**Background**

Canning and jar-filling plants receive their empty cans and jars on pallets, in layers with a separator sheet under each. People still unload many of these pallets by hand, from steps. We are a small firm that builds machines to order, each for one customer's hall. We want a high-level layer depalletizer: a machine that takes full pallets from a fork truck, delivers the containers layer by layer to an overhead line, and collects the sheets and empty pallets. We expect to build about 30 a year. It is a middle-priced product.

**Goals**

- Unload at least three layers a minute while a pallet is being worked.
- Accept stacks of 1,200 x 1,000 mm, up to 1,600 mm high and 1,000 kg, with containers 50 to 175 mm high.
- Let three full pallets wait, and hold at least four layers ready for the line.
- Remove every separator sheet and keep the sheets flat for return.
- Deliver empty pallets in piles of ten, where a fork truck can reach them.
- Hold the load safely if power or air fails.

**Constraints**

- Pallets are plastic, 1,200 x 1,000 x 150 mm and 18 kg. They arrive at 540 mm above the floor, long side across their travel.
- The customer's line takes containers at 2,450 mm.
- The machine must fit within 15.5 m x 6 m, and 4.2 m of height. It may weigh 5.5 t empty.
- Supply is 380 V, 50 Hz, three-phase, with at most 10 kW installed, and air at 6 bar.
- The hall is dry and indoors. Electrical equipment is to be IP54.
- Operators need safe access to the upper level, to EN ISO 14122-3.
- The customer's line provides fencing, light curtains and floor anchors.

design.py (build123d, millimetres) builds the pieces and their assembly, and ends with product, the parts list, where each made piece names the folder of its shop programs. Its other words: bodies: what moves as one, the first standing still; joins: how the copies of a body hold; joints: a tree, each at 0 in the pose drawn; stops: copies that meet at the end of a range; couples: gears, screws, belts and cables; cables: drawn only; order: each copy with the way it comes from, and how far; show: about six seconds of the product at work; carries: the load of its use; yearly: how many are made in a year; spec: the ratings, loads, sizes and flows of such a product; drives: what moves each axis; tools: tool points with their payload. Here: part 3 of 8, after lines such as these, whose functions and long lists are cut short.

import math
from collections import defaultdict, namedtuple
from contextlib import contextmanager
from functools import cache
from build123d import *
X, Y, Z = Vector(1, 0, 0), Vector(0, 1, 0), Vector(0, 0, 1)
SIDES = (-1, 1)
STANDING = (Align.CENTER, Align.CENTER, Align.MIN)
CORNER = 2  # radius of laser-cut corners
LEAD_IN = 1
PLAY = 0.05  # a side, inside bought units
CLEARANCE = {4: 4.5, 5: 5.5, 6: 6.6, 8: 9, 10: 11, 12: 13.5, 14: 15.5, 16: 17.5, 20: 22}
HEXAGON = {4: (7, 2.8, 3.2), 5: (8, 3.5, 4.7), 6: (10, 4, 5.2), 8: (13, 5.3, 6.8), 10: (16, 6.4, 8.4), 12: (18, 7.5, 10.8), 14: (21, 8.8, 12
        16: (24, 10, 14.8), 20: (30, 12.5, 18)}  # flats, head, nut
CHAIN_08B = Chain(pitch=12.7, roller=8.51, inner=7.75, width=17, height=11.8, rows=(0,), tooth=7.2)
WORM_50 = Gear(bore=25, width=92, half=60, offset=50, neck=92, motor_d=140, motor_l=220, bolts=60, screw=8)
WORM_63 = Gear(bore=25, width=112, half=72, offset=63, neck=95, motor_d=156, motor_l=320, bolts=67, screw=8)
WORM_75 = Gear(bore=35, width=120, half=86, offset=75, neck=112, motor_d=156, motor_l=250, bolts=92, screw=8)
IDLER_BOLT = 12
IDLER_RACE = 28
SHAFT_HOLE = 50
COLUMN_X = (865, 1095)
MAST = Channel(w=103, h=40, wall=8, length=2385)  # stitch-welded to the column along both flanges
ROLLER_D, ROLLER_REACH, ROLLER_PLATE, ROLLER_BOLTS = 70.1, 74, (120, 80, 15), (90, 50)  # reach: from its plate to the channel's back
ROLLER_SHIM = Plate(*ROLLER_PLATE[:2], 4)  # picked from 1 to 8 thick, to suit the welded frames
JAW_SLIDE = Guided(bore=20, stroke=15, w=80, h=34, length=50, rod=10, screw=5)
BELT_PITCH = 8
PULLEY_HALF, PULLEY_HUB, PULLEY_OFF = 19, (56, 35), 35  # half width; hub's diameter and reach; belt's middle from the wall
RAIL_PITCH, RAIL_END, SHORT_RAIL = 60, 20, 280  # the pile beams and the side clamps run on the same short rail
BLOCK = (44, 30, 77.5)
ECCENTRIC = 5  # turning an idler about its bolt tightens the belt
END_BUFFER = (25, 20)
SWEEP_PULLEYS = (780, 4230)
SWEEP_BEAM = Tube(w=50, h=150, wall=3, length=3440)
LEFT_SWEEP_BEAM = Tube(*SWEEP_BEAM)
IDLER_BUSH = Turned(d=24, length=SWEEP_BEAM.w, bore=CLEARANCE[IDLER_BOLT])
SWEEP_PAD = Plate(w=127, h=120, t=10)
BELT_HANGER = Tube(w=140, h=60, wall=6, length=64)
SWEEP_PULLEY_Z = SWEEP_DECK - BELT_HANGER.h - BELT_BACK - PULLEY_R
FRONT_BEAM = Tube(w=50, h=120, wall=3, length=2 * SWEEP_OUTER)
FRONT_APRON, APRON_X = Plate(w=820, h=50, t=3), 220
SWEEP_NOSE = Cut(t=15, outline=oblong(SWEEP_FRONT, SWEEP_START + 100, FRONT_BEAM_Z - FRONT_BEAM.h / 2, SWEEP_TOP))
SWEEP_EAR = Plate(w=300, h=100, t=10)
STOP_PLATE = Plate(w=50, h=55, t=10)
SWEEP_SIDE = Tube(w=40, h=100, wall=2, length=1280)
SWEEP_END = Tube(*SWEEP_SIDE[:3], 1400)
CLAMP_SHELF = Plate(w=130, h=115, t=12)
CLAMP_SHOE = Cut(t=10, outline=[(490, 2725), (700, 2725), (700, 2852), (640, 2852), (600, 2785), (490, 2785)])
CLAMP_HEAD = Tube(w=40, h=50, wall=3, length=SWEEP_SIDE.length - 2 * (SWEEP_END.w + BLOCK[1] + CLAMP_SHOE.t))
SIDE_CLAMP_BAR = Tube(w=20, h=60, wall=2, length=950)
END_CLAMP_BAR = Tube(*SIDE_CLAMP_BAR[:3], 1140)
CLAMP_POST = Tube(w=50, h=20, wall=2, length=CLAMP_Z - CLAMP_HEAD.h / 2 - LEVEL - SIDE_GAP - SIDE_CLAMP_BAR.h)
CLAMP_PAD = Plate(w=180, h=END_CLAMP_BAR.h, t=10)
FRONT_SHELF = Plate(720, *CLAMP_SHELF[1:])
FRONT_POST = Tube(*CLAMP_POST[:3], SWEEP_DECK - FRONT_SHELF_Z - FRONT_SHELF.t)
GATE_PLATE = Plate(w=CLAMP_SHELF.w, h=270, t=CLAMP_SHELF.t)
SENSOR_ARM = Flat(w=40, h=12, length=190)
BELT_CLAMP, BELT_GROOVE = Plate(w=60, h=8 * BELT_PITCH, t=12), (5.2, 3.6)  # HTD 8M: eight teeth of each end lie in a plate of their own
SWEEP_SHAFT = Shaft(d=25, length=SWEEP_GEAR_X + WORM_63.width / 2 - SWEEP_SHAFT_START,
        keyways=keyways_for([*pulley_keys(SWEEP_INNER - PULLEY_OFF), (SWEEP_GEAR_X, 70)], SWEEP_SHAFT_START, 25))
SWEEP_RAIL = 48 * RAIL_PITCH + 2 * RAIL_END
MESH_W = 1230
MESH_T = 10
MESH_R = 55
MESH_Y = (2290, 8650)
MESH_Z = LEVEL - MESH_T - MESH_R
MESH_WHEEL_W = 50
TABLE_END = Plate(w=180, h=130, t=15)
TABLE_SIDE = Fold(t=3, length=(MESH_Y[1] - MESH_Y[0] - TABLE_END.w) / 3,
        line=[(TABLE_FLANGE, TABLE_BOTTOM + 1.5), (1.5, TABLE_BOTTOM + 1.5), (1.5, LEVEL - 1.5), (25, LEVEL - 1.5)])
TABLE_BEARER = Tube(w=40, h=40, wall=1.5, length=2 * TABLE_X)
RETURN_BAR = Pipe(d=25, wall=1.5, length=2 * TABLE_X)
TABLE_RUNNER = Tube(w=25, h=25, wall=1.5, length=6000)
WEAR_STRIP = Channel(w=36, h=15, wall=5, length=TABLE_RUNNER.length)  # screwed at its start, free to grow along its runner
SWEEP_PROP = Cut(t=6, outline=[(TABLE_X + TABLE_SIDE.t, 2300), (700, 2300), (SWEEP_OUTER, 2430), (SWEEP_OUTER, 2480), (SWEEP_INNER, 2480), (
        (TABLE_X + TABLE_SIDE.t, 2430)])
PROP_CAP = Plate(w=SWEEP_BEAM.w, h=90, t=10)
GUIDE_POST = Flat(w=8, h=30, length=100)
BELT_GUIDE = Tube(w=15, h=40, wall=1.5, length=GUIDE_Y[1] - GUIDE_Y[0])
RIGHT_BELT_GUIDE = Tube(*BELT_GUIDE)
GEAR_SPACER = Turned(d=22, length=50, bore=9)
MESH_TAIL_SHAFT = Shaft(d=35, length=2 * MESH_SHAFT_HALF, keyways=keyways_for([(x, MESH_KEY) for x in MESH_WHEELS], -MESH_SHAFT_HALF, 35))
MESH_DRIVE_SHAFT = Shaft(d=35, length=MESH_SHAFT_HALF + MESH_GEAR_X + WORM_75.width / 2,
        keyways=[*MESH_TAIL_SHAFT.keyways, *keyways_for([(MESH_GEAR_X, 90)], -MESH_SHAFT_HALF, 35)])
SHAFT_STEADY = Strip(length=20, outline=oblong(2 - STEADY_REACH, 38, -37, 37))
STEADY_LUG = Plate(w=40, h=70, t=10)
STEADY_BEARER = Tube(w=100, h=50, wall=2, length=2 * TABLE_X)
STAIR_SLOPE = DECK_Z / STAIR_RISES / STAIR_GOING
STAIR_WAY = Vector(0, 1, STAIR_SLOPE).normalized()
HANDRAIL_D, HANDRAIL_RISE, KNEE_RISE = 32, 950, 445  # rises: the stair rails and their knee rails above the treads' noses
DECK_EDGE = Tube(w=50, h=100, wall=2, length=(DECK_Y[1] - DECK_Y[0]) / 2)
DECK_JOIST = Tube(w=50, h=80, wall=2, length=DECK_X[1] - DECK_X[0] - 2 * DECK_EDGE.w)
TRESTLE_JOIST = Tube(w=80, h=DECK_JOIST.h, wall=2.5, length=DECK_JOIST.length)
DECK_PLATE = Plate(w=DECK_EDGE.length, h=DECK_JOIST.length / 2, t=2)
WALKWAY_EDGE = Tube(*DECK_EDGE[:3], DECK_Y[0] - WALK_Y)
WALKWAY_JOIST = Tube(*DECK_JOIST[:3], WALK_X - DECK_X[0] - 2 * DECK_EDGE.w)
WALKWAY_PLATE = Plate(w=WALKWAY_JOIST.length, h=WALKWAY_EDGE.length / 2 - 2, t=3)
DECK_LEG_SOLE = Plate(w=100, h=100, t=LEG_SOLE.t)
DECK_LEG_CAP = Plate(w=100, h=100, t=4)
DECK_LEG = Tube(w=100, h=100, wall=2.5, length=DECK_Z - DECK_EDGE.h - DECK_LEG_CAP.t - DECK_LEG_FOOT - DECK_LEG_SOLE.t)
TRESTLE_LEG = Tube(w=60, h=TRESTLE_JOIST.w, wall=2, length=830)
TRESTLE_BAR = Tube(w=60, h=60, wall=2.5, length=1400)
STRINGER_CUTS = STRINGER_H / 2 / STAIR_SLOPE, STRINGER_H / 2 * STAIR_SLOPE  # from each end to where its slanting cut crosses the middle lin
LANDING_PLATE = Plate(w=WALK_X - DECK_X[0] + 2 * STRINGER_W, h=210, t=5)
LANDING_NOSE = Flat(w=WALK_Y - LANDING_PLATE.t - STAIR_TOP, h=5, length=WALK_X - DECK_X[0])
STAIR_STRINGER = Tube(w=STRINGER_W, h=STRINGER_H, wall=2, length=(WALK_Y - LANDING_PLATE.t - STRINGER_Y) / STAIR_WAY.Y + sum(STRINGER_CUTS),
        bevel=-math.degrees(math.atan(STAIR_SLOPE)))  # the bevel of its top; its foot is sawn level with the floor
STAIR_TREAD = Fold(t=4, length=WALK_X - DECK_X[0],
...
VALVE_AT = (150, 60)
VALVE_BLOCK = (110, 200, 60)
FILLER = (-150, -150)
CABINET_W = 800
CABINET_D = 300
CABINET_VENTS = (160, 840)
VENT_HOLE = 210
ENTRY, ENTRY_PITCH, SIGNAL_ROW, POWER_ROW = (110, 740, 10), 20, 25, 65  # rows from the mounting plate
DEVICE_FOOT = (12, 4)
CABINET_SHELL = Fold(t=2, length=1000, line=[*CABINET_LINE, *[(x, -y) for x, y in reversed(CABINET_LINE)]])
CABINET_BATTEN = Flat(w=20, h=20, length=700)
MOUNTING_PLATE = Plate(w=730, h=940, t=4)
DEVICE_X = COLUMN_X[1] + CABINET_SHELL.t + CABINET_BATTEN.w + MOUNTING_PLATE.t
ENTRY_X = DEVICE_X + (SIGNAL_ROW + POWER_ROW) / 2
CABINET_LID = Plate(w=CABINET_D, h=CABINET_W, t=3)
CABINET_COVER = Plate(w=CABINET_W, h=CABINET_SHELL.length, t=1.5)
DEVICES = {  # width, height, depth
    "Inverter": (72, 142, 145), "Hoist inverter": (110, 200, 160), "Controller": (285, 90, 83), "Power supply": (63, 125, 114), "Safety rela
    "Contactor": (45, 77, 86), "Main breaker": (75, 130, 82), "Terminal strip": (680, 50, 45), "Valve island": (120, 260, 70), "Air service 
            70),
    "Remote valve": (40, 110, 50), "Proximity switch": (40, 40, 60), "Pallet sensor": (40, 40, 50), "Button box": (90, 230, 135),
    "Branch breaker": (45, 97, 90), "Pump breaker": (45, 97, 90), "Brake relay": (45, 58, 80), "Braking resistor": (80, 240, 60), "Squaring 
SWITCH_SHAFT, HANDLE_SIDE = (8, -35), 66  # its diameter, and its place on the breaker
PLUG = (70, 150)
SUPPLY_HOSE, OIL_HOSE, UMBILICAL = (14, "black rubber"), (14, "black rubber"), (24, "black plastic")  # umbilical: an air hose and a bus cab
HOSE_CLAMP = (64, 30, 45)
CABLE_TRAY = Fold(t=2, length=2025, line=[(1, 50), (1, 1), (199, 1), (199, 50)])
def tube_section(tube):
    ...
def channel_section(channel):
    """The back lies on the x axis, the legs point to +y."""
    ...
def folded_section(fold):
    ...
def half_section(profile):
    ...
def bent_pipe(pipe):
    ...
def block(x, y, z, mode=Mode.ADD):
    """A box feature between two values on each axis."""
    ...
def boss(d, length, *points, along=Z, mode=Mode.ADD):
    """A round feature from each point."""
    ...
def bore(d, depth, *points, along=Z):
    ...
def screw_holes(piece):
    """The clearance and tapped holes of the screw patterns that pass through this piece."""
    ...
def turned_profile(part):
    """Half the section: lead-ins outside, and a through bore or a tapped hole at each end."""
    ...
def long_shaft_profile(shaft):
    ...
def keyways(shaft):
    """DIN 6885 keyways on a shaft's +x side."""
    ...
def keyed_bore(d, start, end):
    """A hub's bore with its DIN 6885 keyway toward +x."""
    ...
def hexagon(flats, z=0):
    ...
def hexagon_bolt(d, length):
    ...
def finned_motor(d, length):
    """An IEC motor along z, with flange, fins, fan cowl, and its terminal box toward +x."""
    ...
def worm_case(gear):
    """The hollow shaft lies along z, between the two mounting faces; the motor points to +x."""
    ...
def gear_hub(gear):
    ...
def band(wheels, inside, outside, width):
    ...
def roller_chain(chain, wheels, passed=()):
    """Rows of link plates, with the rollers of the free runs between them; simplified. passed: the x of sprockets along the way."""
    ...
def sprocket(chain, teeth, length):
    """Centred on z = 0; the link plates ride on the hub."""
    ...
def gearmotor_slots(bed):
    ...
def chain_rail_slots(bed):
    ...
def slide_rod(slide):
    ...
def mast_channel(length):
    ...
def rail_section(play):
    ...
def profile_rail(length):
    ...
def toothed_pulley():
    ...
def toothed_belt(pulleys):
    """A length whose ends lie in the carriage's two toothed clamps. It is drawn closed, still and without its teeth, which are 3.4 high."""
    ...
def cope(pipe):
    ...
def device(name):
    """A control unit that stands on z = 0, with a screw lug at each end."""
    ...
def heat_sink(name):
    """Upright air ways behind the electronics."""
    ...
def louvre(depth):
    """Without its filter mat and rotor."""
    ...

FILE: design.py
def make_jaw_slide_rod():
    with BuildPart() as piece:
        add(slide_rod(JAW_SLIDE))
        screw_holes("Jaw slide rod")
    return piece.part


def make_lift_guide():
    with BuildPart() as piece:
        add(mast_channel(MAST.length))
        screw_holes("Lift guide")
    return piece.part


def make_combined_bearing():
    with BuildPart() as piece:
        Box(*ROLLER_PLATE, align=STANDING)
        boss(ROLLER_D / 2, ROLLER_REACH - MAST.wall - 0.2)
        boss(ROLLER_D, 25, (0, 0, ROLLER_REACH - MAST.h + 2))
        screw_holes("Combined bearing")
    return piece.part


def make_roller_shim():
    with BuildPart() as piece:
        with BuildSketch():
            RectangleRounded(ROLLER_SHIM.w, ROLLER_SHIM.h, CORNER)
        extrude(amount=ROLLER_SHIM.t)
        screw_holes("Roller shim")
    return piece.part


def make_sweep_beam():
    with BuildPart() as piece:
        extrude(tube_section(SWEEP_BEAM), SWEEP_BEAM.length)
        screw_holes("Sweep beam")
    return piece.part


def make_left_sweep_beam():
    with BuildPart() as piece:
        extrude(tube_section(LEFT_SWEEP_BEAM), LEFT_SWEEP_BEAM.length)
        screw_holes("Left sweep beam")
    return piece.part


def make_idler_bush():
    with BuildPart() as piece:
        revolve(half_section(turned_profile(IDLER_BUSH)), Axis.Z)
    return piece.part


def make_sweep_pad():
    with BuildPart() as piece:
        with BuildSketch():
            RectangleRounded(SWEEP_PAD.w, SWEEP_PAD.h, CORNER)
        extrude(amount=SWEEP_PAD.t)
        screw_holes("Sweep pad")
    return piece.part


def make_belt_hanger():
    with BuildPart() as piece:
        extrude(tube_section(BELT_HANGER), BELT_HANGER.length)
        screw_holes("Belt hanger")
    return piece.part


def make_front_beam():
    with BuildPart() as piece:
        extrude(tube_section(FRONT_BEAM), FRONT_BEAM.length)
        screw_holes("Front beam")
    return piece.part


def make_front_apron():
    with BuildPart() as piece:
        with BuildSketch():
            RectangleRounded(FRONT_APRON.w, FRONT_APRON.h, CORNER)
        extrude(amount=FRONT_APRON.t)
    return piece.part


def make_sweep_nose():
    with BuildPart() as piece:
        with BuildSketch():
            Polygon(*SWEEP_NOSE.outline, align=None)
        extrude(amount=SWEEP_NOSE.t, dir=Z)
        bore(SHAFT_HOLE, SWEEP_NOSE.t, (SWEEP_PULLEYS[0], SWEEP_PULLEY_Z))
        screw_holes("Sweep nose")
    return piece.part


def make_sweep_ear():
    with BuildPart() as piece:
        with BuildSketch():
            RectangleRounded(SWEEP_EAR.w, SWEEP_EAR.h, CORNER)
        extrude(amount=SWEEP_EAR.t)
        screw_holes("Sweep ear")
    return piece.part


def make_stop_plate():
    with BuildPart() as piece:
        with BuildSketch():
            RectangleRounded(STOP_PLATE.w, STOP_PLATE.h, CORNER)
        extrude(amount=STOP_PLATE.t)
        screw_holes("Stop plate")
    return piece.part


def make_sweep_side():
    with BuildPart() as piece:
        extrude(tube_section(SWEEP_SIDE), SWEEP_SIDE.length)
    return piece.part


def make_sweep_end():
    with BuildPart() as piece:
        extrude(tube_section(SWEEP_END), SWEEP_END.length)
        screw_holes("Sweep end")
    return piece.part


def make_clamp_shelf():
    with BuildPart() as piece:
        with BuildSketch():
            RectangleRounded(CLAMP_SHELF.w, CLAMP_SHELF.h, CORNER)
        extrude(amount=CLAMP_SHELF.t)
        screw_holes("Clamp shelf")
    return piece.part


def make_clamp_head():
    with BuildPart() as piece:
        extrude(tube_section(CLAMP_HEAD), CLAMP_HEAD.length)
        screw_holes("Clamp head")
    return piece.part


def make_clamp_shoe():
    with BuildPart() as piece:
        with BuildSketch():
            Polygon(*CLAMP_SHOE.outline, align=None)
        extrude(amount=CLAMP_SHOE.t, dir=Z)
        screw_holes("Clamp shoe")
    return piece.part


def make_side_clamp_bar():
    with BuildPart() as piece:
        extrude(tube_section(SIDE_CLAMP_BAR), SIDE_CLAMP_BAR.length)
    return piece.part


def make_end_clamp_bar():
    with BuildPart() as piece:
        extrude(tube_section(END_CLAMP_BAR), END_CLAMP_BAR.length)
    return piece.part


def make_clamp_post():
    with BuildPart() as piece:
        extrude(tube_section(CLAMP_POST), CLAMP_POST.length)
    return piece.part


def make_clamp_pad():
    with BuildPart() as piece:
        with BuildSketch():
            RectangleRounded(CLAMP_PAD.w, CLAMP_PAD.h, CORNER)
        extrude(amount=CLAMP_PAD.t)
        screw_holes("Clamp pad")
    return piece.part


def make_front_shelf():
    with BuildPart() as piece:
        with BuildSketch():
            RectangleRounded(FRONT_SHELF.w, FRONT_SHELF.h, CORNER)
        extrude(amount=FRONT_SHELF.t)
        screw_holes("Front shelf")
    return piece.part


def make_front_post():
    with BuildPart() as piece:
        extrude(tube_section(FRONT_POST), FRONT_POST.length)
    return piece.part


def make_gate_plate():
    with BuildPart() as piece:
        with BuildSketch():
            RectangleRounded(GATE_PLATE.w, GATE_PLATE.h, CORNER)
        extrude(amount=GATE_PLATE.t)
        screw_holes("Gate plate")
    return piece.part


def make_sensor_arm():
    with BuildPart() as piece:
        with BuildSketch():
            Rectangle(SENSOR_ARM.w, SENSOR_ARM.h)
        extrude(amount=SENSOR_ARM.length)
    return piece.part


def make_belt_clamp():
    with BuildPart() as piece:
        width, depth = BELT_GROOVE
        Box(*BELT_CLAMP, align=STANDING)
        with BuildSketch(Plane.YZ):
            with GridLocations(BELT_PITCH, 0, BELT_CLAMP.h // BELT_PITCH, 1):
                SlotOverall(2 * depth, width, rotation=90)
        extrude(amount=BELT_CLAMP.w / 2, both=True, mode=Mode.SUBTRACT)
        screw_holes("Belt clamp")
    return piece.part


def make_sweep_shaft():
    with BuildPart() as piece:
        revolve(half_section(long_shaft_profile(SWEEP_SHAFT)), Axis.Z)
        keyways(SWEEP_SHAFT)
    return piece.part


def make_sweep_rail():
    with BuildPart() as piece:
        add(profile_rail(SWEEP_RAIL))
        screw_holes("Sweep rail")
    return piece.part


def make_guide_block():
    with BuildPart() as piece:
        block((-BLOCK[0] / 2, BLOCK[0] / 2), (4.6, BLOCK[1]), (-BLOCK[2] / 2, BLOCK[2] / 2))
        extrude(rail_section(PLAY), BLOCK[2], both=True, mode=Mode.SUBTRACT)
        screw_holes("Guide block")
    return piece.part


def make_end_buffer():
    with BuildPart() as piece:
        boss(*END_BUFFER)
        boss(6, 10, along=-Z)
    return piece.part


def make_drive_pulley():
    with BuildPart() as piece:
        add(toothed_pulley())
        boss(*PULLEY_HUB)
        keyed_bore(25, -PULLEY_HALF, PULLEY_HUB[1])
        screw_holes("Drive pulley")
    return piece.part

def make_idler_pulley():
    with BuildPart() as piece:
        add(toothed_pulley())
        bore(IDLER_RACE + 2 * PLAY, 2 * PULLEY_HALF, (0, 0, -PULLEY_HALF))
        Cylinder(0.7 * IDLER_RACE + PLAY, PULLEY_HALF + 2 * PLAY, mode=Mode.SUBTRACT)
    return piece.part


def make_idler_pulley_race():
    with BuildPart() as piece:
        Cylinder(IDLER_RACE / 2, 2 * PULLEY_OFF)
        Cylinder(0.7 * IDLER_RACE, PULLEY_HALF)
        extrude(hexagon(30, PULLEY_OFF), -10)
        bore(IDLER_BOLT + 2 * PLAY, 2 * PULLEY_OFF, (0, -ECCENTRIC, -PULLEY_OFF))
    return piece.part


def make_sweep_belt():
    return toothed_belt(SWEEP_PULLEYS)


def make_sweep_gearmotor():
    with BuildPart() as piece:
        add(worm_case(WORM_63))
        screw_holes("Sweep gearmotor")
    return piece.part


def make_sweep_gearmotor_hub():
    return gear_hub(WORM_63)


def make_table_end():
    with BuildPart() as piece:
        with BuildSketch():
            RectangleRounded(TABLE_END.w, TABLE_END.h, CORNER)
        extrude(amount=TABLE_END.t)
        bore(SHAFT_HOLE, TABLE_END.t)
        screw_holes("Table end")
    return piece.part


def make_table_side():
    with BuildPart() as piece:
        extrude(folded_section(TABLE_SIDE), TABLE_SIDE.length, dir=Z)
        screw_holes("Table side")
    return piece.part


def make_table_bearer():
    with BuildPart() as piece:
        extrude(tube_section(TABLE_BEARER), TABLE_BEARER.length)
    return piece.part


def make_steady_bearer():
    with BuildPart() as piece:
        extrude(tube_section(STEADY_BEARER), STEADY_BEARER.length)
    return piece.part


def make_steady_lug():
    with BuildPart() as piece:
        with BuildSketch():
            RectangleRounded(STEADY_LUG.w, STEADY_LUG.h, CORNER)
        extrude(amount=STEADY_LUG.t)
        screw_holes("Steady lug")
    return piece.part


def make_shaft_steady():
    with BuildPart() as piece:
        with BuildSketch():
            Polygon(*SHAFT_STEADY.outline, align=None)
        extrude(amount=SHAFT_STEADY.length, dir=Z)
        screw_holes("Shaft steady")
    return piece.part


def make_return_bar():
    with BuildPart() as piece:
        with BuildSketch():
            Circle(RETURN_BAR.d / 2)
            Circle(RETURN_BAR.d / 2 - RETURN_BAR.wall, mode=Mode.SUBTRACT)
        extrude(amount=RETURN_BAR.length)
    return piece.part


def make_table_runner():
    with BuildPart() as piece:
        extrude(tube_section(TABLE_RUNNER), TABLE_RUNNER.length)
        screw_holes("Table runner")
    return piece.part


def make_wear_strip():
    with BuildPart() as piece:
        extrude(channel_section(WEAR_STRIP), WEAR_STRIP.length)
        screw_holes("Wear strip")
    return piece.part


def make_sweep_prop():
    with BuildPart() as piece:
        with BuildSketch():
            Polygon(*SWEEP_PROP.outline, align=None)
        extrude(amount=SWEEP_PROP.t, dir=Z)
    return piece.part


def make_prop_cap():
    with BuildPart() as piece:
        with BuildSketch():
            RectangleRounded(PROP_CAP.w, PROP_CAP.h, CORNER)
        extrude(amount=PROP_CAP.t)
        screw_holes("Prop cap")
    return piece.part


def make_guide_post():
    with BuildPart() as piece:
        with BuildSketch():
            Rectangle(GUIDE_POST.w, GUIDE_POST.h)
        extrude(amount=GUIDE_POST.length)
        screw_holes("Guide post")
    return piece.part


def make_belt_guide():
    with BuildPart() as piece:
        extrude(tube_section(BELT_GUIDE), BELT_GUIDE.length)
        screw_holes("Belt guide")
    return piece.part


def make_right_belt_guide():
    with BuildPart() as piece:
        extrude(tube_section(RIGHT_BELT_GUIDE), RIGHT_BELT_GUIDE.length)
        screw_holes("Right belt guide")
    return piece.part


def make_gear_spacer():
    with BuildPart() as piece:
        revolve(half_section(turned_profile(GEAR_SPACER)), Axis.Z)
    return piece.part


def make_mesh_tail_shaft():
    with BuildPart() as piece:
        revolve(half_section(long_shaft_profile(MESH_TAIL_SHAFT)), Axis.Z)
        keyways(MESH_TAIL_SHAFT)
    return piece.part


def make_mesh_drive_shaft():
    with BuildPart() as piece:
        revolve(half_section(long_shaft_profile(MESH_DRIVE_SHAFT)), Axis.Z)
        keyways(MESH_DRIVE_SHAFT)
    return piece.part


def make_mesh_belt():
    return band([(y, MESH_Z, MESH_R) for y in MESH_Y], 0, MESH_T, MESH_W)


def make_mesh_wheel():
    with BuildPart() as piece:
        with BuildSketch():
            Circle(MESH_R - PLAY)
            with PolarLocations(MESH_R, 14, 180 / 14):
                Circle(6, mode=Mode.SUBTRACT)
        extrude(amount=MESH_WHEEL_W / 2, both=True)
        keyed_bore(35, -MESH_WHEEL_W / 2, MESH_WHEEL_W / 2)
        screw_holes("Mesh wheel")
    return piece.part


def make_mesh_gearmotor():
    with BuildPart() as piece:
        add(worm_case(WORM_75))
        screw_holes("Mesh gearmotor")
    return piece.part


def make_mesh_gearmotor_hub():
    return gear_hub(WORM_75)


def make_deck_edge():
    with BuildPart() as piece:
        extrude(tube_section(DECK_EDGE), DECK_EDGE.length)
    return piece.part


def make_deck_joist():
    with BuildPart() as piece:
        extrude(tube_section(DECK_JOIST), DECK_JOIST.length)
        screw_holes("Deck joist")
    return piece.part


def make_trestle_joist():
    with BuildPart() as piece:
        extrude(tube_section(TRESTLE_JOIST), TRESTLE_JOIST.length)
        screw_holes("Trestle joist")
    return piece.part


def make_deck_plate():
    with BuildPart() as piece:
        with BuildSketch():
            RectangleRounded(DECK_PLATE.w, DECK_PLATE.h, CORNER)
        extrude(amount=DECK_PLATE.t)
    return piece.part


def make_walkway_edge():
    with BuildPart() as piece:
        extrude(tube_section(WALKWAY_EDGE), WALKWAY_EDGE.length)
    return piece.part


def make_walkway_joist():
    with BuildPart() as piece:
        extrude(tube_section(WALKWAY_JOIST), WALKWAY_JOIST.length)
        screw_holes("Walkway joist")
    return piece.part


def make_walkway_plate():
    with BuildPart() as piece:
        with BuildSketch():
            RectangleRounded(WALKWAY_PLATE.w, WALKWAY_PLATE.h, CORNER)
        extrude(amount=WALKWAY_PLATE.t)
    return piece.part


def make_deck_leg_sole():
    with BuildPart() as piece:
        with BuildSketch():
            RectangleRounded(DECK_LEG_SOLE.w, DECK_LEG_SOLE.h, CORNER)
        extrude(amount=DECK_LEG_SOLE.t)
        screw_holes("Deck leg sole")
    return piece.part


def make_deck_leg_cap():
    with BuildPart() as piece:
        with BuildSketch():
            RectangleRounded(DECK_LEG_CAP.w, DECK_LEG_CAP.h, CORNER)
        extrude(amount=DECK_LEG_CAP.t)
    return piece.part


def make_deck_leg():
    with BuildPart() as piece:
        extrude(tube_section(DECK_LEG), DECK_LEG.length)
    return piece.part


def make_trestle_leg():
    with BuildPart() as piece:
        extrude(tube_section(TRESTLE_LEG), TRESTLE_LEG.length)
    return piece.part


def make_trestle_bar():
    with BuildPart() as piece:
        extrude(tube_section(TRESTLE_BAR), TRESTLE_BAR.length)
        screw_holes("Trestle bar")
    return piece.part


def make_landing_plate():
    with BuildPart() as piece:
        with BuildSketch():
            RectangleRounded(LANDING_PLATE.w, LANDING_PLATE.h, CORNER)
        extrude(amount=LANDING_PLATE.t)
        screw_holes("Landing plate")
    return piece.part


def make_landing_nose():
    with BuildPart() as piece:
        with BuildSketch():
            Rectangle(LANDING_NOSE.w, LANDING_NOSE.h)
        extrude(amount=LANDING_NOSE.length)
    return piece.part


def make_stair_stringer():
    with BuildPart() as piece:
        extrude(tube_section(STAIR_STRINGER), STAIR_STRINGER.length)
        for end, inward in ((STRINGER_CUTS[0], (0, STAIR_WAY.Y, STAIR_WAY.Z)), (STAIR_STRINGER.length - STRINGER_CUTS[1], (0, STAIR_WAY.Z, -STAIR_WAY.Y))):
            split(bisect_by=Plane((0, 0, end), z_dir=inward))
    return piece.part


def make_stair_tread():
    with BuildPart() as piece:
        extrude(folded_section(STAIR_TREAD), STAIR_TREAD.length, dir=Z)
    return piece.part


def make_stair_rail():
    return bent_pipe(STAIR_RAIL)


def make_stair_post():
    with BuildPart() as piece:
        with BuildSketch():
            Circle(STAIR_POST.d / 2)
            Circle(STAIR_POST.d / 2 - STAIR_POST.wall, mode=Mode.SUBTRACT)
        extrude(amount=STAIR_POST.length)
        split(bisect_by=Plane((0, 0, STAIR_POST.length - HANDRAIL_D / 2 * STAIR_SLOPE), z_dir=(STAIR_WAY.Z, 0, -STAIR_WAY.Y)))
    return piece.part


def make_stair_knee_rail():
    with BuildPart() as piece:
        with BuildSketch():
            Circle(STAIR_KNEE_RAIL.d / 2)
            Circle(STAIR_KNEE_RAIL.d / 2 - STAIR_KNEE_RAIL.wall, mode=Mode.SUBTRACT)
        extrude(amount=STAIR_KNEE_RAIL.length)
        reach = 2 * STAIR_KNEE_RAIL.d  # seen from the sloping rail, the upright posts lean along STAIR_WAY
        bore(HANDRAIL_D, 2 * reach, *[Vector(0, 0, z) - STAIR_WAY * reach for z in STAIR_KNEE_RAIL.copes], along=STAIR_WAY)
    return piece.part


def make_walkway_post():
    with BuildPart() as piece:
        with BuildSketch():
            Circle(WALKWAY_POST.d / 2)
            Circle(WALKWAY_POST.d / 2 - WALKWAY_POST.wall, mode=Mode.SUBTRACT)
        extrude(amount=WALKWAY_POST.length)
        cope(WALKWAY_POST)
    return piece.part


def make_rail_cap():
    with BuildPart() as piece:
        with BuildSketch():
            Circle(RAIL_CAP.d / 2)
        extrude(amount=RAIL_CAP.length)
    return piece.part


def make_handrail():
    with BuildPart() as piece:
        with BuildSketch():
            Circle(HANDRAIL.d / 2)
            Circle(HANDRAIL.d / 2 - HANDRAIL.wall, mode=Mode.SUBTRACT)
        extrude(amount=HANDRAIL.length)
    return piece.part


def make_knee_rail():
    with BuildPart() as piece:
        with BuildSketch():
            Circle(KNEE_RAIL.d / 2)
            Circle(KNEE_RAIL.d / 2 - KNEE_RAIL.wall, mode=Mode.SUBTRACT)
        extrude(amount=KNEE_RAIL.length)
        cope(KNEE_RAIL)
    return piece.part


def make_end_rail():
    with BuildPart() as piece:
        with BuildSketch():
            Circle(END_RAIL.d / 2)
            Circle(END_RAIL.d / 2 - END_RAIL.wall, mode=Mode.SUBTRACT)
        extrude(amount=END_RAIL.length)
        cope(END_RAIL)
    return piece.part


def make_toe_plate():
    with BuildPart() as piece:
        with BuildSketch():
            RectangleRounded(TOE_PLATE.w, TOE_PLATE.h, CORNER)
        extrude(amount=TOE_PLATE.t)
    return piece.part


def make_store_wall():
    with BuildPart() as piece:
        with BuildSketch():
            RectangleRounded(STORE_WALL.w, STORE_WALL.h, CORNER)
        extrude(amount=STORE_WALL.t)
    return piece.part


def make_store_end_wall():
    with BuildPart() as piece:
        with BuildSketch():
            RectangleRounded(STORE_END_WALL.w, STORE_END_WALL.h, CORNER)
        extrude(amount=STORE_END_WALL.t)
    return piece.part


def make_store_stile():
    with BuildPart() as piece:
        extrude(tube_section(STORE_STILE), STORE_STILE.length)
    return piece.part


def make_store_sole():
    with BuildPart() as piece:
        with BuildSketch():
            RectangleRounded(STORE_SOLE.w, STORE_SOLE.h, CORNER)
        extrude(amount=STORE_SOLE.t)
        screw_holes("Store sole")
    return piece.part


def make_store_foot():
    with BuildPart() as piece:
        width, length, thick = STORE_FOOT
        block((-width / 2, width / 2), (-width / 2, length - width / 2), (0, thick))
        bore(CLEARANCE[STORE_STUD[0]], thick, (0, length - 0.8 * width))
        boss(*STORE_STUD)
    return piece.part


def make_store_rail():
    with BuildPart() as piece:
        extrude(tube_section(STORE_RAIL), STORE_RAIL.length)
    return piece.part


def make_store_side_rail():
    with BuildPart() as piece:
        extrude(tube_section(STORE_SIDE_RAIL), STORE_SIDE_RAIL.length)
        screw_holes("Store side rail")
    return piece.part


def make_store_tray():
    with BuildPart() as piece:
        extrude(folded_section(STORE_TRAY), STORE_TRAY.length, dir=Z)
    return piece.part


def make_notice_plate():
    with BuildPart() as piece:
        with BuildSketch():
            RectangleRounded(NOTICE_PLATE.w, NOTICE_PLATE.h, CORNER)
        extrude(amount=NOTICE_PLATE.t)
    return piece.part


def make_gantry_side():
    with BuildPart() as piece:
        extrude(tube_section(GANTRY_SIDE), GANTRY_SIDE.length)
        screw_holes("Gantry side")
    return piece.part


def make_gantry_end():
    with BuildPart() as piece:
        extrude(tube_section(GANTRY_END), GANTRY_END.length)
    return piece.part


def make_gantry_left_leg():
    with BuildPart() as piece:
        extrude(tube_section(GANTRY_LEFT_LEG), GANTRY_LEFT_LEG.length)
    return piece.part


def make_gantry_pad():
    with BuildPart() as piece:
        with BuildSketch():
            RectangleRounded(GANTRY_PAD.w, GANTRY_PAD.h, CORNER)
        extrude(amount=GANTRY_PAD.t)
        screw_holes("Gantry pad")
    return piece.part


def make_gantry_cap():
    with BuildPart() as piece:
        with BuildSketch():
            RectangleRounded(GANTRY_CAP.w, GANTRY_CAP.h, CORNER)
        extrude(amount=GANTRY_CAP.t)
    return piece.part


def make_gantry_sole():
    with BuildPart() as piece:
        with BuildSketch():
            RectangleRounded(GANTRY_SOLE.w, GANTRY_SOLE.h, CORNER)
        extrude(amount=GANTRY_SOLE.t)
        screw_holes("Gantry sole")
    return piece.part


def make_gantry_right_leg():
    with BuildPart() as piece:
        extrude(tube_section(GANTRY_RIGHT_LEG), GANTRY_RIGHT_LEG.length)
    return piece.part


def make_gantry_beam():
    with BuildPart() as piece:
        extrude(tube_section(GANTRY_BEAM), GANTRY_BEAM.length)
        screw_holes("Gantry beam")
    return piece.part


def make_gantry_drive_plate():
    with BuildPart() as piece:
        with BuildSketch():
            Polygon(*GANTRY_DRIVE_PLATE.outline, align=None)
        extrude(amount=GANTRY_DRIVE_PLATE.t, dir=Z)
        bore(SHAFT_HOLE, GANTRY_DRIVE_PLATE.t)
        screw_holes("Gantry drive plate")
    return piece.part


def make_gantry_idler_plate():
    with BuildPart() as piece:
        with BuildSketch():
            Polygon(*GANTRY_IDLER_PLATE.outline, align=None)
        extrude(amount=GANTRY_IDLER_PLATE.t, dir=Z)
        with BuildSketch():
            with GridLocations(90, 100, 2, 2):
                SlotOverall(36, 14)
        extrude(amount=GANTRY_IDLER_PLATE.t, mode=Mode.SUBTRACT)
        screw_holes("Gantry idler plate")
    return piece.part


def make_traverse_shaft():
    with BuildPart() as piece:
        revolve(half_section(long_shaft_profile(TRAVERSE_SHAFT)), Axis.Z)
        keyways(TRAVERSE_SHAFT)
    return piece.part


def make_trolley_pad():
    with BuildPart() as piece:
        with BuildSketch():
            RectangleRounded(TROLLEY_PAD.w, TROLLEY_PAD.h, CORNER)
        extrude(amount=TROLLEY_PAD.t)
        screw_holes("Trolley pad")
    return piece.part


def make_trolley_cheek():
    with BuildPart() as piece:
        with BuildSketch():
            Polygon(*TROLLEY_CHEEK.outline, align=None)
        extrude(amount=TROLLEY_CHEEK.t, dir=Z)
    return piece.part


def make_trolley_floor():
    with BuildPart() as piece:
        with BuildSketch():
            RectangleRounded(TROLLEY_FLOOR.w, TROLLEY_FLOOR.h, CORNER)
        extrude(amount=TROLLEY_FLOOR.t)
        bore(ISO_50.collar, TROLLEY_FLOOR.t)
        bore(24, TROLLEY_FLOOR.t, *grid(2 * CUP_GUIDE_X))
        screw_holes("Trolley floor")
    return piece.part


def make_trolley_deck():
    with BuildPart() as piece:
        with BuildSketch():
            RectangleRounded(TROLLEY_DECK.w, TROLLEY_DECK.h, CORNER)
        extrude(amount=TROLLEY_DECK.t)
        bore(ISO_50.collar + 0.5, TROLLEY_DECK.t)
        bore(24, TROLLEY_DECK.t, *grid(2 * CUP_GUIDE_X))
        screw_holes("Trolley deck")
    return piece.part


def make_trolley_roof():
    with BuildPart() as piece:
        with BuildSketch():
            RectangleRounded(TROLLEY_ROOF.w, TROLLEY_ROOF.h, CORNER)
        extrude(amount=TROLLEY_ROOF.t)
        Box(ISO_50.side + 5, ISO_50.side + 5, TROLLEY_ROOF.t, align=STANDING, mode=Mode.SUBTRACT)
    return piece.part


def make_cup_frame_side():
    with BuildPart() as piece:
        extrude(tube_section(CUP_FRAME_SIDE), CUP_FRAME_SIDE.length)
        screw_holes("Cup frame side")
    return piece.part


def make_cup_frame_bar():
    with BuildPart() as piece:
        extrude(tube_section(CUP_FRAME_BAR), CUP_FRAME_BAR.length)
        screw_holes("Cup frame bar")
    return piece.part


def make_cup_frame_hub():
    with BuildPart() as piece:
        with BuildSketch():
            RectangleRounded(CUP_FRAME_HUB.w, CUP_FRAME_HUB.h, CORNER)
        extrude(amount=CUP_FRAME_HUB.t)
        screw_holes("Cup frame hub")
    return piece.part


def make_rod_extension():
    with BuildPart() as piece:
        revolve(half_section(turned_profile(ROD_EXTENSION)), Axis.Z)
    return piece.part


def make_cup_guide_rod():
    with BuildPart() as piece:
        revolve(half_section(turned_profile(CUP_GUIDE_ROD)), Axis.Z)
    return piece.part


def make_drag_chain_arm():
    with BuildPart() as piece:
        with BuildSketch():
            RectangleRounded(DRAG_CHAIN_ARM.w, DRAG_CHAIN_ARM.h, CORNER)
        extrude(amount=DRAG_CHAIN_ARM.t)
        screw_holes("Drag chain arm")
    return piece.part


def make_gantry_rail():
    with BuildPart() as piece:
        add(profile_rail(GANTRY_RAIL))
        screw_holes("Gantry rail")
    return piece.part


def make_traverse_belt():
    return toothed_belt(GANTRY_PULLEYS)


def make_traverse_gearmotor():
    with BuildPart() as piece:
        add(worm_case(WORM_50))
        screw_holes("Traverse gearmotor")
    return piece.part


def make_traverse_gearmotor_hub():
    return gear_hub(WORM_50)


def make_cup_cylinder():
    with BuildPart() as piece:
        with BuildSketch(Plane.XY.offset(-ISO_50.cap), Plane.XY.offset(-ISO_50.length)):
            RectangleRounded(ISO_50.side, ISO_50.side, 6)
        extrude(amount=ISO_50.cap)
        with BuildSketch():
            RectangleRounded(ISO_50.side - 3, ISO_50.side - 3, 8)
            with PolarLocations(ISO_50.side / 2 - 2, 4):
                Rectangle(6, 5, mode=Mode.SUBTRACT)  # sensor slots
        extrude(amount=-ISO_50.length)
        boss(ISO_50.collar, 27)
        bore(ISO_50.bore, ISO_50.length - 2 * ISO_50.cap, (0, 0, ISO_50.cap - ISO_50.length))
        bore(ISO_50.rod + 2 * PLAY, 2 * ISO_50.cap, (0, 0, -ISO_50.cap))
        screw_holes("Cup cylinder")
    return piece.part


def make_cup_cylinder_rod():
    with BuildPart() as piece:
        back = ISO_50.cap - ISO_50.length + PLAY
        boss(ISO_50.bore - 2 * PLAY, ISO_50.length - 2 * ISO_50.cap - CUP_STROKE - 2 * PLAY, (0, 0, back))
        boss(ISO_50.rod, ISO_50.shoulder - back, (0, 0, back))
        boss(ROD_THREAD[0], ROD_THREAD[2], (0, 0, ISO_50.shoulder))
    return piece.part


def make_guide_bush():
    with BuildPart() as piece:
        boss(BUSH.d, BUSH.length)
        boss(BUSH.flange, BUSH.thick)
        bore(CUP_GUIDE_ROD.d + 2 * PLAY, BUSH.length)
        screw_holes("Guide bush")
    return piece.part


def make_cup_stem():
    with BuildPart() as piece:
        boss(10, 45)
        boss(6, 55)
        boss(18, 8, (0, 0, -8), (0, 0, -CUP_STEM))
        boss(14, CUP_STEM, along=-Z)
        bore(4, 2 * CUP_STEM, (0, 0, -CUP_STEM))
        screw_holes("Cup stem")
    return piece.part


def make_suction_cup():
    with BuildPart() as piece:
        radius, high = CUP[0] / 2, CUP[1]
        folds = [(radius * (1 if k % 2 else 0.55), -high * k / 5) for k in range(6)]
        revolve(half_section([(2, 8), (4, 8), (4, 0), *folds, (radius - 2, -high), (2, -0.7 * high)]), Axis.Z)
    return piece.part


def make_ejector():
    with BuildPart() as piece:
        Box(*EJECTOR, align=STANDING)
        boss(30, 60, (EJECTOR[0] / 2, 0, EJECTOR[2] / 2), along=X)  # silencer
        screw_holes("Ejector")
    return piece.part


def make_drag_chain():
    with BuildPart() as piece:
        width, high, pitch = DRAG_CHAIN
        length = DRAG_CHAIN_X[1] - DRAG_CHAIN_X[0]
        Box(length, width, high, align=STANDING)
        block((-length, length), (4 - width / 2, width / 2 - 4), (3, high - 3), Mode.SUBTRACT)
        with Locations((0, 0, high)), GridLocations(pitch, 0, length // pitch, 1):
            Box(0.55 * pitch, width, high / 2, mode=Mode.SUBTRACT)
        screw_holes("Drag chain")
    return piece.part


def make_drag_chain_bend():
    with BuildPart() as piece:
        width, high, pitch = DRAG_CHAIN
        loop = [(-2 * DRAG_TAIL, 0, DRAG_RADIUS), (0, 0, DRAG_RADIUS)]
        add(band(loop, high / 2, high / 2, width))
        add(band(loop, high / 2 - 3, high / 2 - 3, width - 8), mode=Mode.SUBTRACT)
        block((-DRAG_TAIL, DRAG_TAIL), (high / 2 + 1 - DRAG_RADIUS, DRAG_TAIL), (-width, width), Mode.INTERSECT)
        with PolarLocations(DRAG_RADIUS + high / 2, 4, -15, 132):
            Box(high / 2, 0.55 * pitch, width, mode=Mode.SUBTRACT)
        with Locations((-2 * pitch, DRAG_RADIUS + high / 2)), GridLocations(pitch, 0, 3, 1):
            Box(0.55 * pitch, high / 2, width, mode=Mode.SUBTRACT)
        screw_holes("Drag chain bend")
    return piece.part


def make_panel_hanger():
    with BuildPart() as piece:
        with BuildSketch():
            Rectangle(PANEL_HANGER.w, PANEL_HANGER.h)
        extrude(amount=PANEL_HANGER.length)
        screw_holes("Panel hanger")
    return piece.part


def make_sheet_eye_bracket():
    with BuildPart() as piece:
        extrude(folded_section(SHEET_EYE_BRACKET), SHEET_EYE_BRACKET.length, dir=Z)
        screw_holes("Sheet eye bracket")
    return piece.part


def make_operator_panel():
    with BuildPart() as piece:
        Box(*PANEL, align=STANDING)
        fillet(piece.edges().filter_by(Axis.Z), 12)
        block((-160, 50), (-75, 75), (PANEL[2], PANEL[2] + 5))
        boss(40, 35, (120, 60, PANEL[2]))
        boss(28, 12, (120, -10, PANEL[2]), (120, -65, PANEL[2]))
        screw_holes("Operator panel")
    return piece.part


def make_outfeed_side():
    with BuildPart() as piece:
        with BuildSketch():
            Polygon(*OUTFEED_SIDE.outline, align=None)
        extrude(amount=OUTFEED_SIDE.t, dir=Z)
        screw_holes("Outfeed side")
    return piece.part


def make_outfeed_drive_side():
    with BuildPart() as piece:
        with BuildSketch():
            Polygon(*OUTFEED_DRIVE_SIDE.outline, align=None)
        extrude(amount=OUTFEED_DRIVE_SIDE.t, dir=Z)
        gearmotor_slots(OUTFEED)
        chain_rail_slots(OUTFEED)
        screw_holes("Outfeed drive side")
    return piece.part


def make_collector_side():
    with BuildPart() as piece:
        with BuildSketch():
            Polygon(*COLLECTOR_SIDE.outline, align=None)
        extrude(amount=COLLECTOR_SIDE.t, dir=Z)
        screw_holes("Collector side")
    return piece.part


def make_collector_drive_side():
    with BuildPart() as piece:
        with BuildSketch():
            Polygon(*COLLECTOR_DRIVE_SIDE.outline, align=None)
        extrude(amount=COLLECTOR_DRIVE_SIDE.t, dir=Z)
        gearmotor_slots(COLLECTOR)
        chain_rail_slots(COLLECTOR)
        screw_holes("Collector drive side")
    return piece.part


def make_outfeed_chain_rail():
    with BuildPart() as piece:
        with BuildSketch():
            Rectangle(OUTFEED_CHAIN_RAIL.w, OUTFEED_CHAIN_RAIL.h)
        extrude(amount=OUTFEED_CHAIN_RAIL.length)
        screw_holes("Outfeed chain rail")
    return piece.part


def make_collector_chain_rail():
    with BuildPart() as piece:
        with BuildSketch():
            Rectangle(COLLECTOR_CHAIN_RAIL.w, COLLECTOR_CHAIN_RAIL.h)
        extrude(amount=COLLECTOR_CHAIN_RAIL.length)
        screw_holes("Collector chain rail")
    return piece.part


def make_chain_shoe():
    with BuildPart() as piece:
        with BuildSketch():
            Rectangle(CHAIN_SHOE.w, CHAIN_SHOE.h)
        extrude(amount=CHAIN_SHOE.length)
        screw_holes("Chain shoe")
    return piece.part


def make_bed_leg():
    with BuildPart() as piece:
        extrude(tube_section(BED_LEG), BED_LEG.length)
    return piece.part


def make_bed_sleeper():
    with BuildPart() as piece:
        extrude(tube_section(BED_SLEEPER), BED_SLEEPER.length)
        screw_holes("Bed sleeper")
    return piece.part


def make_bed_stub_shaft():
    with BuildPart() as piece:
        with BuildSketch():
            Circle(BED_STUB_SHAFT.d / 2)
        extrude(amount=BED_STUB_SHAFT.length)
        keyways(BED_STUB_SHAFT)
        chamfer(piece.edges().filter_by(GeomType.CIRCLE).group_by(Axis.Z)[0] + piece.edges().filter_by(GeomType.CIRCLE).group_by(Axis.Z)[-1], LEAD_IN)
    return piece.part


def make_carrier_roller():
    with BuildPart() as piece:
        Cylinder(CARRIER_D / 2, 2 * BED_HALF - 80)
        with Locations((0, 0, BED_CHAIN_X)):
            add(sprocket(CHAIN_08B, BED_TEETH, 42))
        Cylinder(CARRIER_AXLE / 2 + PLAY, 2 * BED_HALF, mode=Mode.SUBTRACT)
        Cylinder(CARRIER_D / 2 - 2, 2 * BED_HALF - 120, mode=Mode.SUBTRACT)
    return piece.part


def make_carrier_axle():
    with BuildPart() as piece:
        Cylinder(CARRIER_AXLE / 2, 2 * BED_HALF)
        for side in SIDES:
            boss(2 * CARRIER_AXLE, 5, (0, 0, side * (BED_HALF - 60 - PLAY)), along=Z * -side)
        screw_holes("Carrier axle")
    return piece.part


def make_bed_sprocket():
    with BuildPart() as piece:
        add(sprocket(CHAIN_08B, BED_TEETH, 32))
        keyed_bore(25, -16, 16)
        screw_holes("Bed sprocket")
    return piece.part


def make_outfeed_chain():
    return roller_chain(CHAIN_08B, [(y, CARRIER_Z, BED_R) for y in (OUTFEED.rollers[0], OUTFEED.drive)], OUTFEED.rollers)


def make_collector_chain():
    return roller_chain(CHAIN_08B, [(y, CARRIER_Z, BED_R) for y in (COLLECTOR.rollers[0], COLLECTOR.drive)], COLLECTOR.rollers)


def make_bed_gearmotor():
    with BuildPart() as piece:
        add(worm_case(WORM_50))
        screw_holes("Bed gearmotor")
    return piece.part


def make_bed_gearmotor_hub():
    with BuildPart() as piece:
        add(gear_hub(WORM_50))
        boss(1.7 * WORM_50.bore, 19, (0, 0, WORM_50.width + 1))  # locking collar
        boss(1.6 * WORM_50.bore, 2, (0, 0, WORM_50.width - 1))
        keyed_bore(WORM_50.bore, WORM_50.width - 1, WORM_50.width + 20)
        screw_holes("Bed gearmotor hub")
    return piece.part


def make_pusher_bearer():
    with BuildPart() as piece:
        extrude(tube_section(PUSHER_BEARER), PUSHER_BEARER.length)
        screw_holes("Pusher bearer")
    return piece.part


def make_pusher_dog():
    with BuildPart() as piece:
        extrude(folded_section(PUSHER_DOG), PUSHER_DOG.length, dir=Z)
        screw_holes("Pusher dog")
    return piece.part


def make_pallet_stop():
    with BuildPart() as piece:
        extrude(tube_section(PALLET_STOP), PALLET_STOP.length)
    return piece.part


def make_pile_stop():
    with BuildPart() as piece:
        extrude(tube_section(PILE_STOP), PILE_STOP.length)
    return piece.part


def make_pusher_cylinder():
    with BuildPart() as piece:
        Box(*PUSH_BARREL, align=STANDING)
        room = PUSH_STROKE + PUSH_SLIDER[0] + 2 * PLAY
        bore(40, room, (-room / 2, 0, PUSH_BARREL[2] / 2), along=X)
        block((-room / 2, room / 2), (-5 - PLAY, 5 + PLAY), (PUSH_BARREL[2] / 2, PUSH_BARREL[2]), Mode.SUBTRACT)
        screw_holes("Pusher cylinder")
    return piece.part

def make_pusher_slider():
    with BuildPart() as piece:
        half = PUSH_SLIDER[0] / 2
        boss(40 - 2 * PLAY, 2 * half, (-half, 0, PUSH_BARREL[2] / 2), along=X)
        block((-half, half), (-5, 5), (PUSH_BARREL[2] / 2, PUSH_BARREL[2] + 1))
        block((-half, half), (-PUSH_SLIDER[1] / 2, PUSH_SLIDER[1] / 2), (PUSH_BARREL[2] + PLAY, PUSH_BARREL[2] + PUSH_SLIDER[2]))
        screw_holes("Pusher slider")
    return piece.part


def make_collector_post_cap():
    with BuildPart() as piece:
        with BuildSketch():
            RectangleRounded(COLLECTOR_POST_CAP.w, COLLECTOR_POST_CAP.h, CORNER)
        extrude(amount=COLLECTOR_POST_CAP.t)
        screw_holes("Collector post cap")
    return piece.part


def make_collector_post():
    with BuildPart() as piece:
        extrude(tube_section(COLLECTOR_POST), COLLECTOR_POST.length)
        screw_holes("Collector post")
    return piece.part


def make_collector_head():
    with BuildPart() as piece:
        extrude(tube_section(COLLECTOR_HEAD), COLLECTOR_HEAD.length)
        screw_holes("Collector head")
    return piece.part


def make_collector_sill():
    with BuildPart() as piece:
        extrude(tube_section(COLLECTOR_SILL), COLLECTOR_SILL.length)
        screw_holes("Collector sill")
    return piece.part


def make_guard_rail():
    with BuildPart() as piece:
        extrude(tube_section(GUARD_RAIL), GUARD_RAIL.length)
        screw_holes("Guard rail")
    return piece.part


def make_guard_cap():
    with BuildPart() as piece:
        with BuildSketch():
            RectangleRounded(GUARD_CAP.w, GUARD_CAP.h, CORNER)
        extrude(amount=GUARD_CAP.t)
    return piece.part


def make_guard_post():
    with BuildPart() as piece:
        extrude(tube_section(GUARD_POST), GUARD_POST.length)
    return piece.part


def make_pile_cheek():
    with BuildPart() as piece:
        with BuildSketch():
            RectangleRounded(PILE_CHEEK.w, PILE_CHEEK.h, CORNER)
        extrude(amount=PILE_CHEEK.t)
        screw_holes("Pile cheek")
    return piece.part


def make_pile_vane():
    with BuildPart() as piece:
        with BuildSketch():
            Rectangle(PILE_VANE.w, PILE_VANE.h)
        extrude(amount=PILE_VANE.length)
    return piece.part


def make_pile_traverse():
    with BuildPart() as piece:
        extrude(tube_section(PILE_TRAVERSE), PILE_TRAVERSE.length)
        screw_holes("Pile traverse")
    return piece.part


def make_pile_web():
    with BuildPart() as piece:
        with BuildSketch():
            RectangleRounded(PILE_WEB.w, PILE_WEB.h, CORNER)
        extrude(amount=PILE_WEB.t)
        screw_holes("Pile web")
    return piece.part


def make_ram_lug():
    with BuildPart() as piece:
        with BuildSketch():
            RectangleRounded(RAM_LUG.w, RAM_LUG.h, CORNER)
        extrude(amount=RAM_LUG.t)
        screw_holes("Ram lug")
    return piece.part


def make_ram_pad():
    with BuildPart() as piece:
        with BuildSketch():
            RectangleRounded(RAM_PAD.w, RAM_PAD.h, CORNER)
        extrude(amount=RAM_PAD.t)
        screw_holes("Ram pad")
    return piece.part


def make_beam_saddle():
    with BuildPart() as piece:
        with BuildSketch():
            RectangleRounded(BEAM_SADDLE.w, BEAM_SADDLE.h, CORNER)
        extrude(amount=BEAM_SADDLE.t)
        screw_holes("Beam saddle")
    return piece.part


def make_saddle_lug():
    with BuildPart() as piece:
        with BuildSketch():
            RectangleRounded(SADDLE_LUG.w, SADDLE_LUG.h, CORNER)
        extrude(amount=SADDLE_LUG.t)
        screw_holes("Saddle lug")
    return piece.part


def make_pile_beam():
    with BuildPart() as piece:
        extrude(tube_section(PILE_BEAM), PILE_BEAM.length)
    return piece.part


def make_pile_beam_cap():
    with BuildPart() as piece:
        with BuildSketch():
            RectangleRounded(PILE_BEAM_CAP.w, PILE_BEAM_CAP.h, CORNER)
        extrude(amount=PILE_BEAM_CAP.t)
    return piece.part


def make_beam_gusset():
    with BuildPart() as piece:
        with BuildSketch():
            Polygon(*BEAM_GUSSET.outline, align=None)
        extrude(amount=BEAM_GUSSET.t, dir=Z)
    return piece.part


def make_pile_finger():
    with BuildPart() as piece:
        extrude(folded_section(PILE_FINGER), PILE_FINGER.length, dir=Z)
    return piece.part


def make_pile_guide():
    with BuildPart() as piece:
        add(mast_channel(PILE_GUIDE[1]))
        screw_holes("Pile guide")
    return piece.part


def make_ram():
    with BuildPart() as piece:
        Box(110, 150, RAM.flange, align=STANDING)
        boss(RAM.d, RAM.length)
        boss(24, 48, (0, 0, 50), (0, 0, RAM.length - 40), along=-X)  # ports
        bore(RAM.bore, PILE_TRAVEL[1] - PILE_TRAVEL[0] + 50 + 2 * PLAY, (0, 0, 40 - PLAY))
        bore(RAM.rod + 2 * PLAY, RAM.length, (0, 0, 40))
        screw_holes("Ram")
    return piece.part


def make_ram_rod():
    with BuildPart() as piece:
        piston = 40 + PILE_TRAVEL[1]
        boss(RAM.bore - 2 * PLAY, 50, (0, 0, piston))
        boss(RAM.rod, RAM_REACH - piston, (0, 0, piston))
        boss(20, 45, (0, 0, RAM_REACH))
    return piece.part


def make_tank():
    with BuildPart() as piece:
        extrude(folded_section(TANK), TANK.length, dir=Z)
    return piece.part


def make_tank_end():
    with BuildPart() as piece:
        with BuildSketch():
            RectangleRounded(TANK_END.w, TANK_END.h, CORNER)
        extrude(amount=TANK_END.t)
        screw_holes("Tank end")
    return piece.part


def make_tank_lid():
    with BuildPart() as piece:
        with BuildSketch():
            RectangleRounded(TANK_LID.w, TANK_LID.h, CORNER)
        extrude(amount=TANK_LID.t)
        bore(30, TANK_LID.t, FILLER, VALVE_AT)
        screw_holes("Tank lid")
    return piece.part


def make_gauge_pad():
    with BuildPart() as piece:
        with BuildSketch():
            RectangleRounded(GAUGE_PAD.w, GAUGE_PAD.h, CORNER)
        extrude(amount=GAUGE_PAD.t)
        screw_holes("Gauge pad")
    return piece.part


def make_pump_unit():
    with BuildPart() as piece:
        Box(*PUMP_FOOT, align=STANDING)
        Box(PUMP_FOOT[0] - 40, 70, PUMP_AXIS / 2, align=STANDING)
        with Locations(Plane((90, 0, PUMP_AXIS), x_dir=Z, z_dir=-X)):
            add(finned_motor(156, 250))
        boss(190, 20, (90, 0, PUMP_AXIS + 1), along=X)
        boss(90, 80, (90, 0, PUMP_AXIS), along=X)
        screw_holes("Pump unit")
    return piece.part


def make_valve_block():
    with BuildPart() as piece:
        Box(*VALVE_BLOCK, align=STANDING)
        Box(46, 70, 2 * VALVE_BLOCK[2], align=STANDING)
        boss(42, 200, (0, -100, 95), along=Y)  # solenoids
        boss(12, 150)
        boss(60, 26, (0, 13, 170), along=-Y)  # gauge
        screw_holes("Valve block")
    return piece.part


def make_filler_cap():
    with BuildPart() as piece:
        boss(84, 4)
        boss(44, 45)
        boss(56, 28, (0, 0, 45))
        screw_holes("Filler cap")
    return piece.part


def make_suction_gland():
    with BuildPart() as piece:
        extrude(hexagon(27), 14)
        boss(20, 10, along=-Z)
        Cylinder(OIL_HOSE[0] / 2, 40, mode=Mode.SUBTRACT)
    return piece.part


def make_level_gauge():
    with BuildPart() as piece:
        with BuildSketch():
            SlotOverall(110, 44, rotation=90)
        extrude(amount=GAUGE_T)
        screw_holes("Level gauge")
    return piece.part


def make_gauge_bolt():
    with BuildPart() as piece:
        add(hexagon_bolt(10, 28))
        bore(4, 22, (0, 0, -28))
        bore(3, 10, (-5, 0, -GAUGE_T / 2), along=X)
    return piece.part


def make_drain_plug():
    return hexagon_bolt(12, 14)


def make_pile_rail():
    with BuildPart() as piece:
        add(profile_rail(SHORT_RAIL))
        screw_holes("Pile rail")
    return piece.part


def make_cabinet_shell():
    with BuildPart() as piece:
        extrude(folded_section(CABINET_SHELL), CABINET_SHELL.length, dir=Z)
        bore(VENT_HOLE, CABINET_SHELL.t, *[(CABINET_D / 2, CABINET_W / 2, z) for z in CABINET_VENTS], along=-Y)
        screw_holes("Cabinet shell")
    return piece.part


def make_cabinet_batten():
    with BuildPart() as piece:
        with BuildSketch():
            Rectangle(CABINET_BATTEN.w, CABINET_BATTEN.h)
        extrude(amount=CABINET_BATTEN.length)
        screw_holes("Cabinet batten")
    return piece.part


def make_mounting_plate():
    with BuildPart() as piece:
        with BuildSketch():
            RectangleRounded(MOUNTING_PLATE.w, MOUNTING_PLATE.h, CORNER)
        extrude(amount=MOUNTING_PLATE.t)
        screw_holes("Mounting plate")
    return piece.part


def make_cabinet_lid():
    with BuildPart() as piece:
        with BuildSketch():
            RectangleRounded(CABINET_LID.w, CABINET_LID.h, CORNER)
        extrude(amount=CABINET_LID.t)
        with BuildSketch():
            with Locations((ENTRY_X - COLUMN_X[1] - CABINET_D / 2, 0)):
                RectangleRounded(ENTRY[0] - 40, ENTRY[1] - 60, 10)
        extrude(amount=CABINET_LID.t, mode=Mode.SUBTRACT)
        screw_holes("Cabinet lid")
    return piece.part


def make_cabinet_cover():
    with BuildPart() as piece:
        with BuildSketch():
            RectangleRounded(CABINET_COVER.w, CABINET_COVER.h, CORNER)
        extrude(amount=CABINET_COVER.t)
        screw_holes("Cabinet cover")
    return piece.part


def make_lower_cable_entry():
    with BuildPart() as piece:
        Box(*ENTRY, align=STANDING)
        screw_holes("Lower cable entry")
    return piece.part


def make_upper_cable_entry():
    with BuildPart() as piece:
        Box(*ENTRY, align=STANDING)
        screw_holes("Upper cable entry")
    return piece.part


def make_filter_fan():
    with BuildPart() as piece:
        add(louvre(60))
        screw_holes("Filter fan")
    return piece.part


def make_outlet_filter():
    with BuildPart() as piece:
        add(louvre(20))
        screw_holes("Outlet filter")
    return piece.part


def make_inverter():
    with BuildPart() as piece:
        add(device("Inverter"))
        heat_sink("Inverter")
        screw_holes("Inverter")
    return piece.part


def make_hoist_inverter():
    with BuildPart() as piece:
        add(device("Hoist inverter"))
        heat_sink("Hoist inverter")
        screw_holes("Hoist inverter")
    return piece.part


def make_controller():
    with BuildPart() as piece:
        add(device("Controller"))
        screw_holes("Controller")
    return piece.part


def make_power_supply():
    with BuildPart() as piece:
        add(device("Power supply"))
        screw_holes("Power supply")
    return piece.part


def make_safety_relay():
    with BuildPart() as piece:
        add(device("Safety relay"))
        screw_holes("Safety relay")
    return piece.part


def make_contactor():
    with BuildPart() as piece:
        add(device("Contactor"))
        screw_holes("Contactor")
    return piece.part


def make_main_breaker():
    with BuildPart() as piece:
        add(device("Main breaker"))
        boss(SWITCH_SHAFT[0], COLUMN_X[1] + CABINET_D - DEVICE_X + 20, (0, SWITCH_SHAFT[1], 0))
        screw_holes("Main breaker")
    return piece.part


def make_branch_breaker():
    with BuildPart() as piece:
        add(device("Branch breaker"))
        screw_holes("Branch breaker")
    return piece.part


def make_pump_breaker():
    with BuildPart() as piece:
        add(device("Pump breaker"))
        screw_holes("Pump breaker")
    return piece.part


def make_brake_relay():
    with BuildPart() as piece:
        add(device("Brake relay"))
        screw_holes("Brake relay")
    return piece.part


def make_braking_resistor():
    with BuildPart() as piece:
        add(device("Braking resistor"))
        screw_holes("Braking resistor")
    return piece.part


def make_switch_handle():
    with BuildPart() as piece:
        Box(HANDLE_SIDE, HANDLE_SIDE, DEVICE_FOOT[1], align=STANDING)
        boss(50, 22)
        Box(14, 56, 38, align=STANDING)
        bore(SWITCH_SHAFT[0] + 2 * PLAY, 22)
        screw_holes("Switch handle")
    return piece.part


def make_earth_stud():
    with BuildPart() as piece:
        boss(6, 16)
        boss(14, 4)
        extrude(hexagon(HEXAGON[6][0], 4), HEXAGON[6][2])
    return piece.part


def make_terminal_strip():
    with BuildPart() as piece:
        add(device("Terminal strip"))
        screw_holes("Terminal strip")
    return piece.part


def make_valve_island():
    with BuildPart() as piece:
        add(device("Valve island"))
        screw_holes("Valve island")
    return piece.part


def make_air_service_unit():
    with BuildPart() as piece:
        add(device("Air service unit"))
        screw_holes("Air service unit")
    return piece.part


def make_squaring_regulator():
    with BuildPart() as piece:
        add(device("Squaring regulator"))
        screw_holes("Squaring regulator")
    return piece.part


def make_remote_valve():
    with BuildPart() as piece:
        add(device("Remote valve"))
        screw_holes("Remote valve")
    return piece.part


def make_proximity_switch():
    with BuildPart() as piece:
        add(device("Proximity switch"))
        screw_holes("Proximity switch")
    return piece.part


def make_pallet_sensor():
    with BuildPart() as piece:
        add(device("Pallet sensor"))
        screw_holes("Pallet sensor")
    return piece.part


def make_button_box():
    with BuildPart() as piece:
        width, length, high = DEVICES["Button box"]
        Box(width, length, high, align=STANDING)
        fillet(piece.edges().filter_by(Axis.X), 8)
        Box(width / 2, length + 2 * DEVICE_FOOT[0], DEVICE_FOOT[1], align=STANDING)
        boss(40, 35, (width / 2, -65, high / 2), along=X)
        boss(28, 12, (width / 2, 5, high / 2), (width / 2, 65, high / 2), along=X)
        screw_holes("Button box")
    return piece.part


def make_mains_plug():
    with BuildPart() as piece:
        Cone(PLUG[0] / 4, PLUG[0] / 2, PLUG[1] / 3, align=STANDING)
        boss(PLUG[0], 2 * PLUG[1] / 3, (0, 0, PLUG[1] / 3))
        bore(PLUG[0] - 12, 45, (0, 0, PLUG[1]), along=-Z)
        with Locations((0, 0, PLUG[1] - 45)), PolarLocations(15, 5):
            Cylinder(3, 40, align=STANDING)
    return piece.part


def make_hose_clamp():
    with BuildPart() as piece:
        Box(*HOSE_CLAMP, align=STANDING)
        bore(UMBILICAL[0], HOSE_CLAMP[1], (0, -HOSE_CLAMP[1] / 2, HOSE_CLAMP[2] - 18), along=Y)
        screw_holes("Hose clamp")
    return piece.part


def make_cable_tray():
    with BuildPart() as piece:
        extrude(folded_section(CABLE_TRAY), CABLE_TRAY.length, dir=Z)
        screw_holes("Cable tray")
    return piece.part


def make_bolt_m6x25():
    return hexagon_bolt(6, 25)
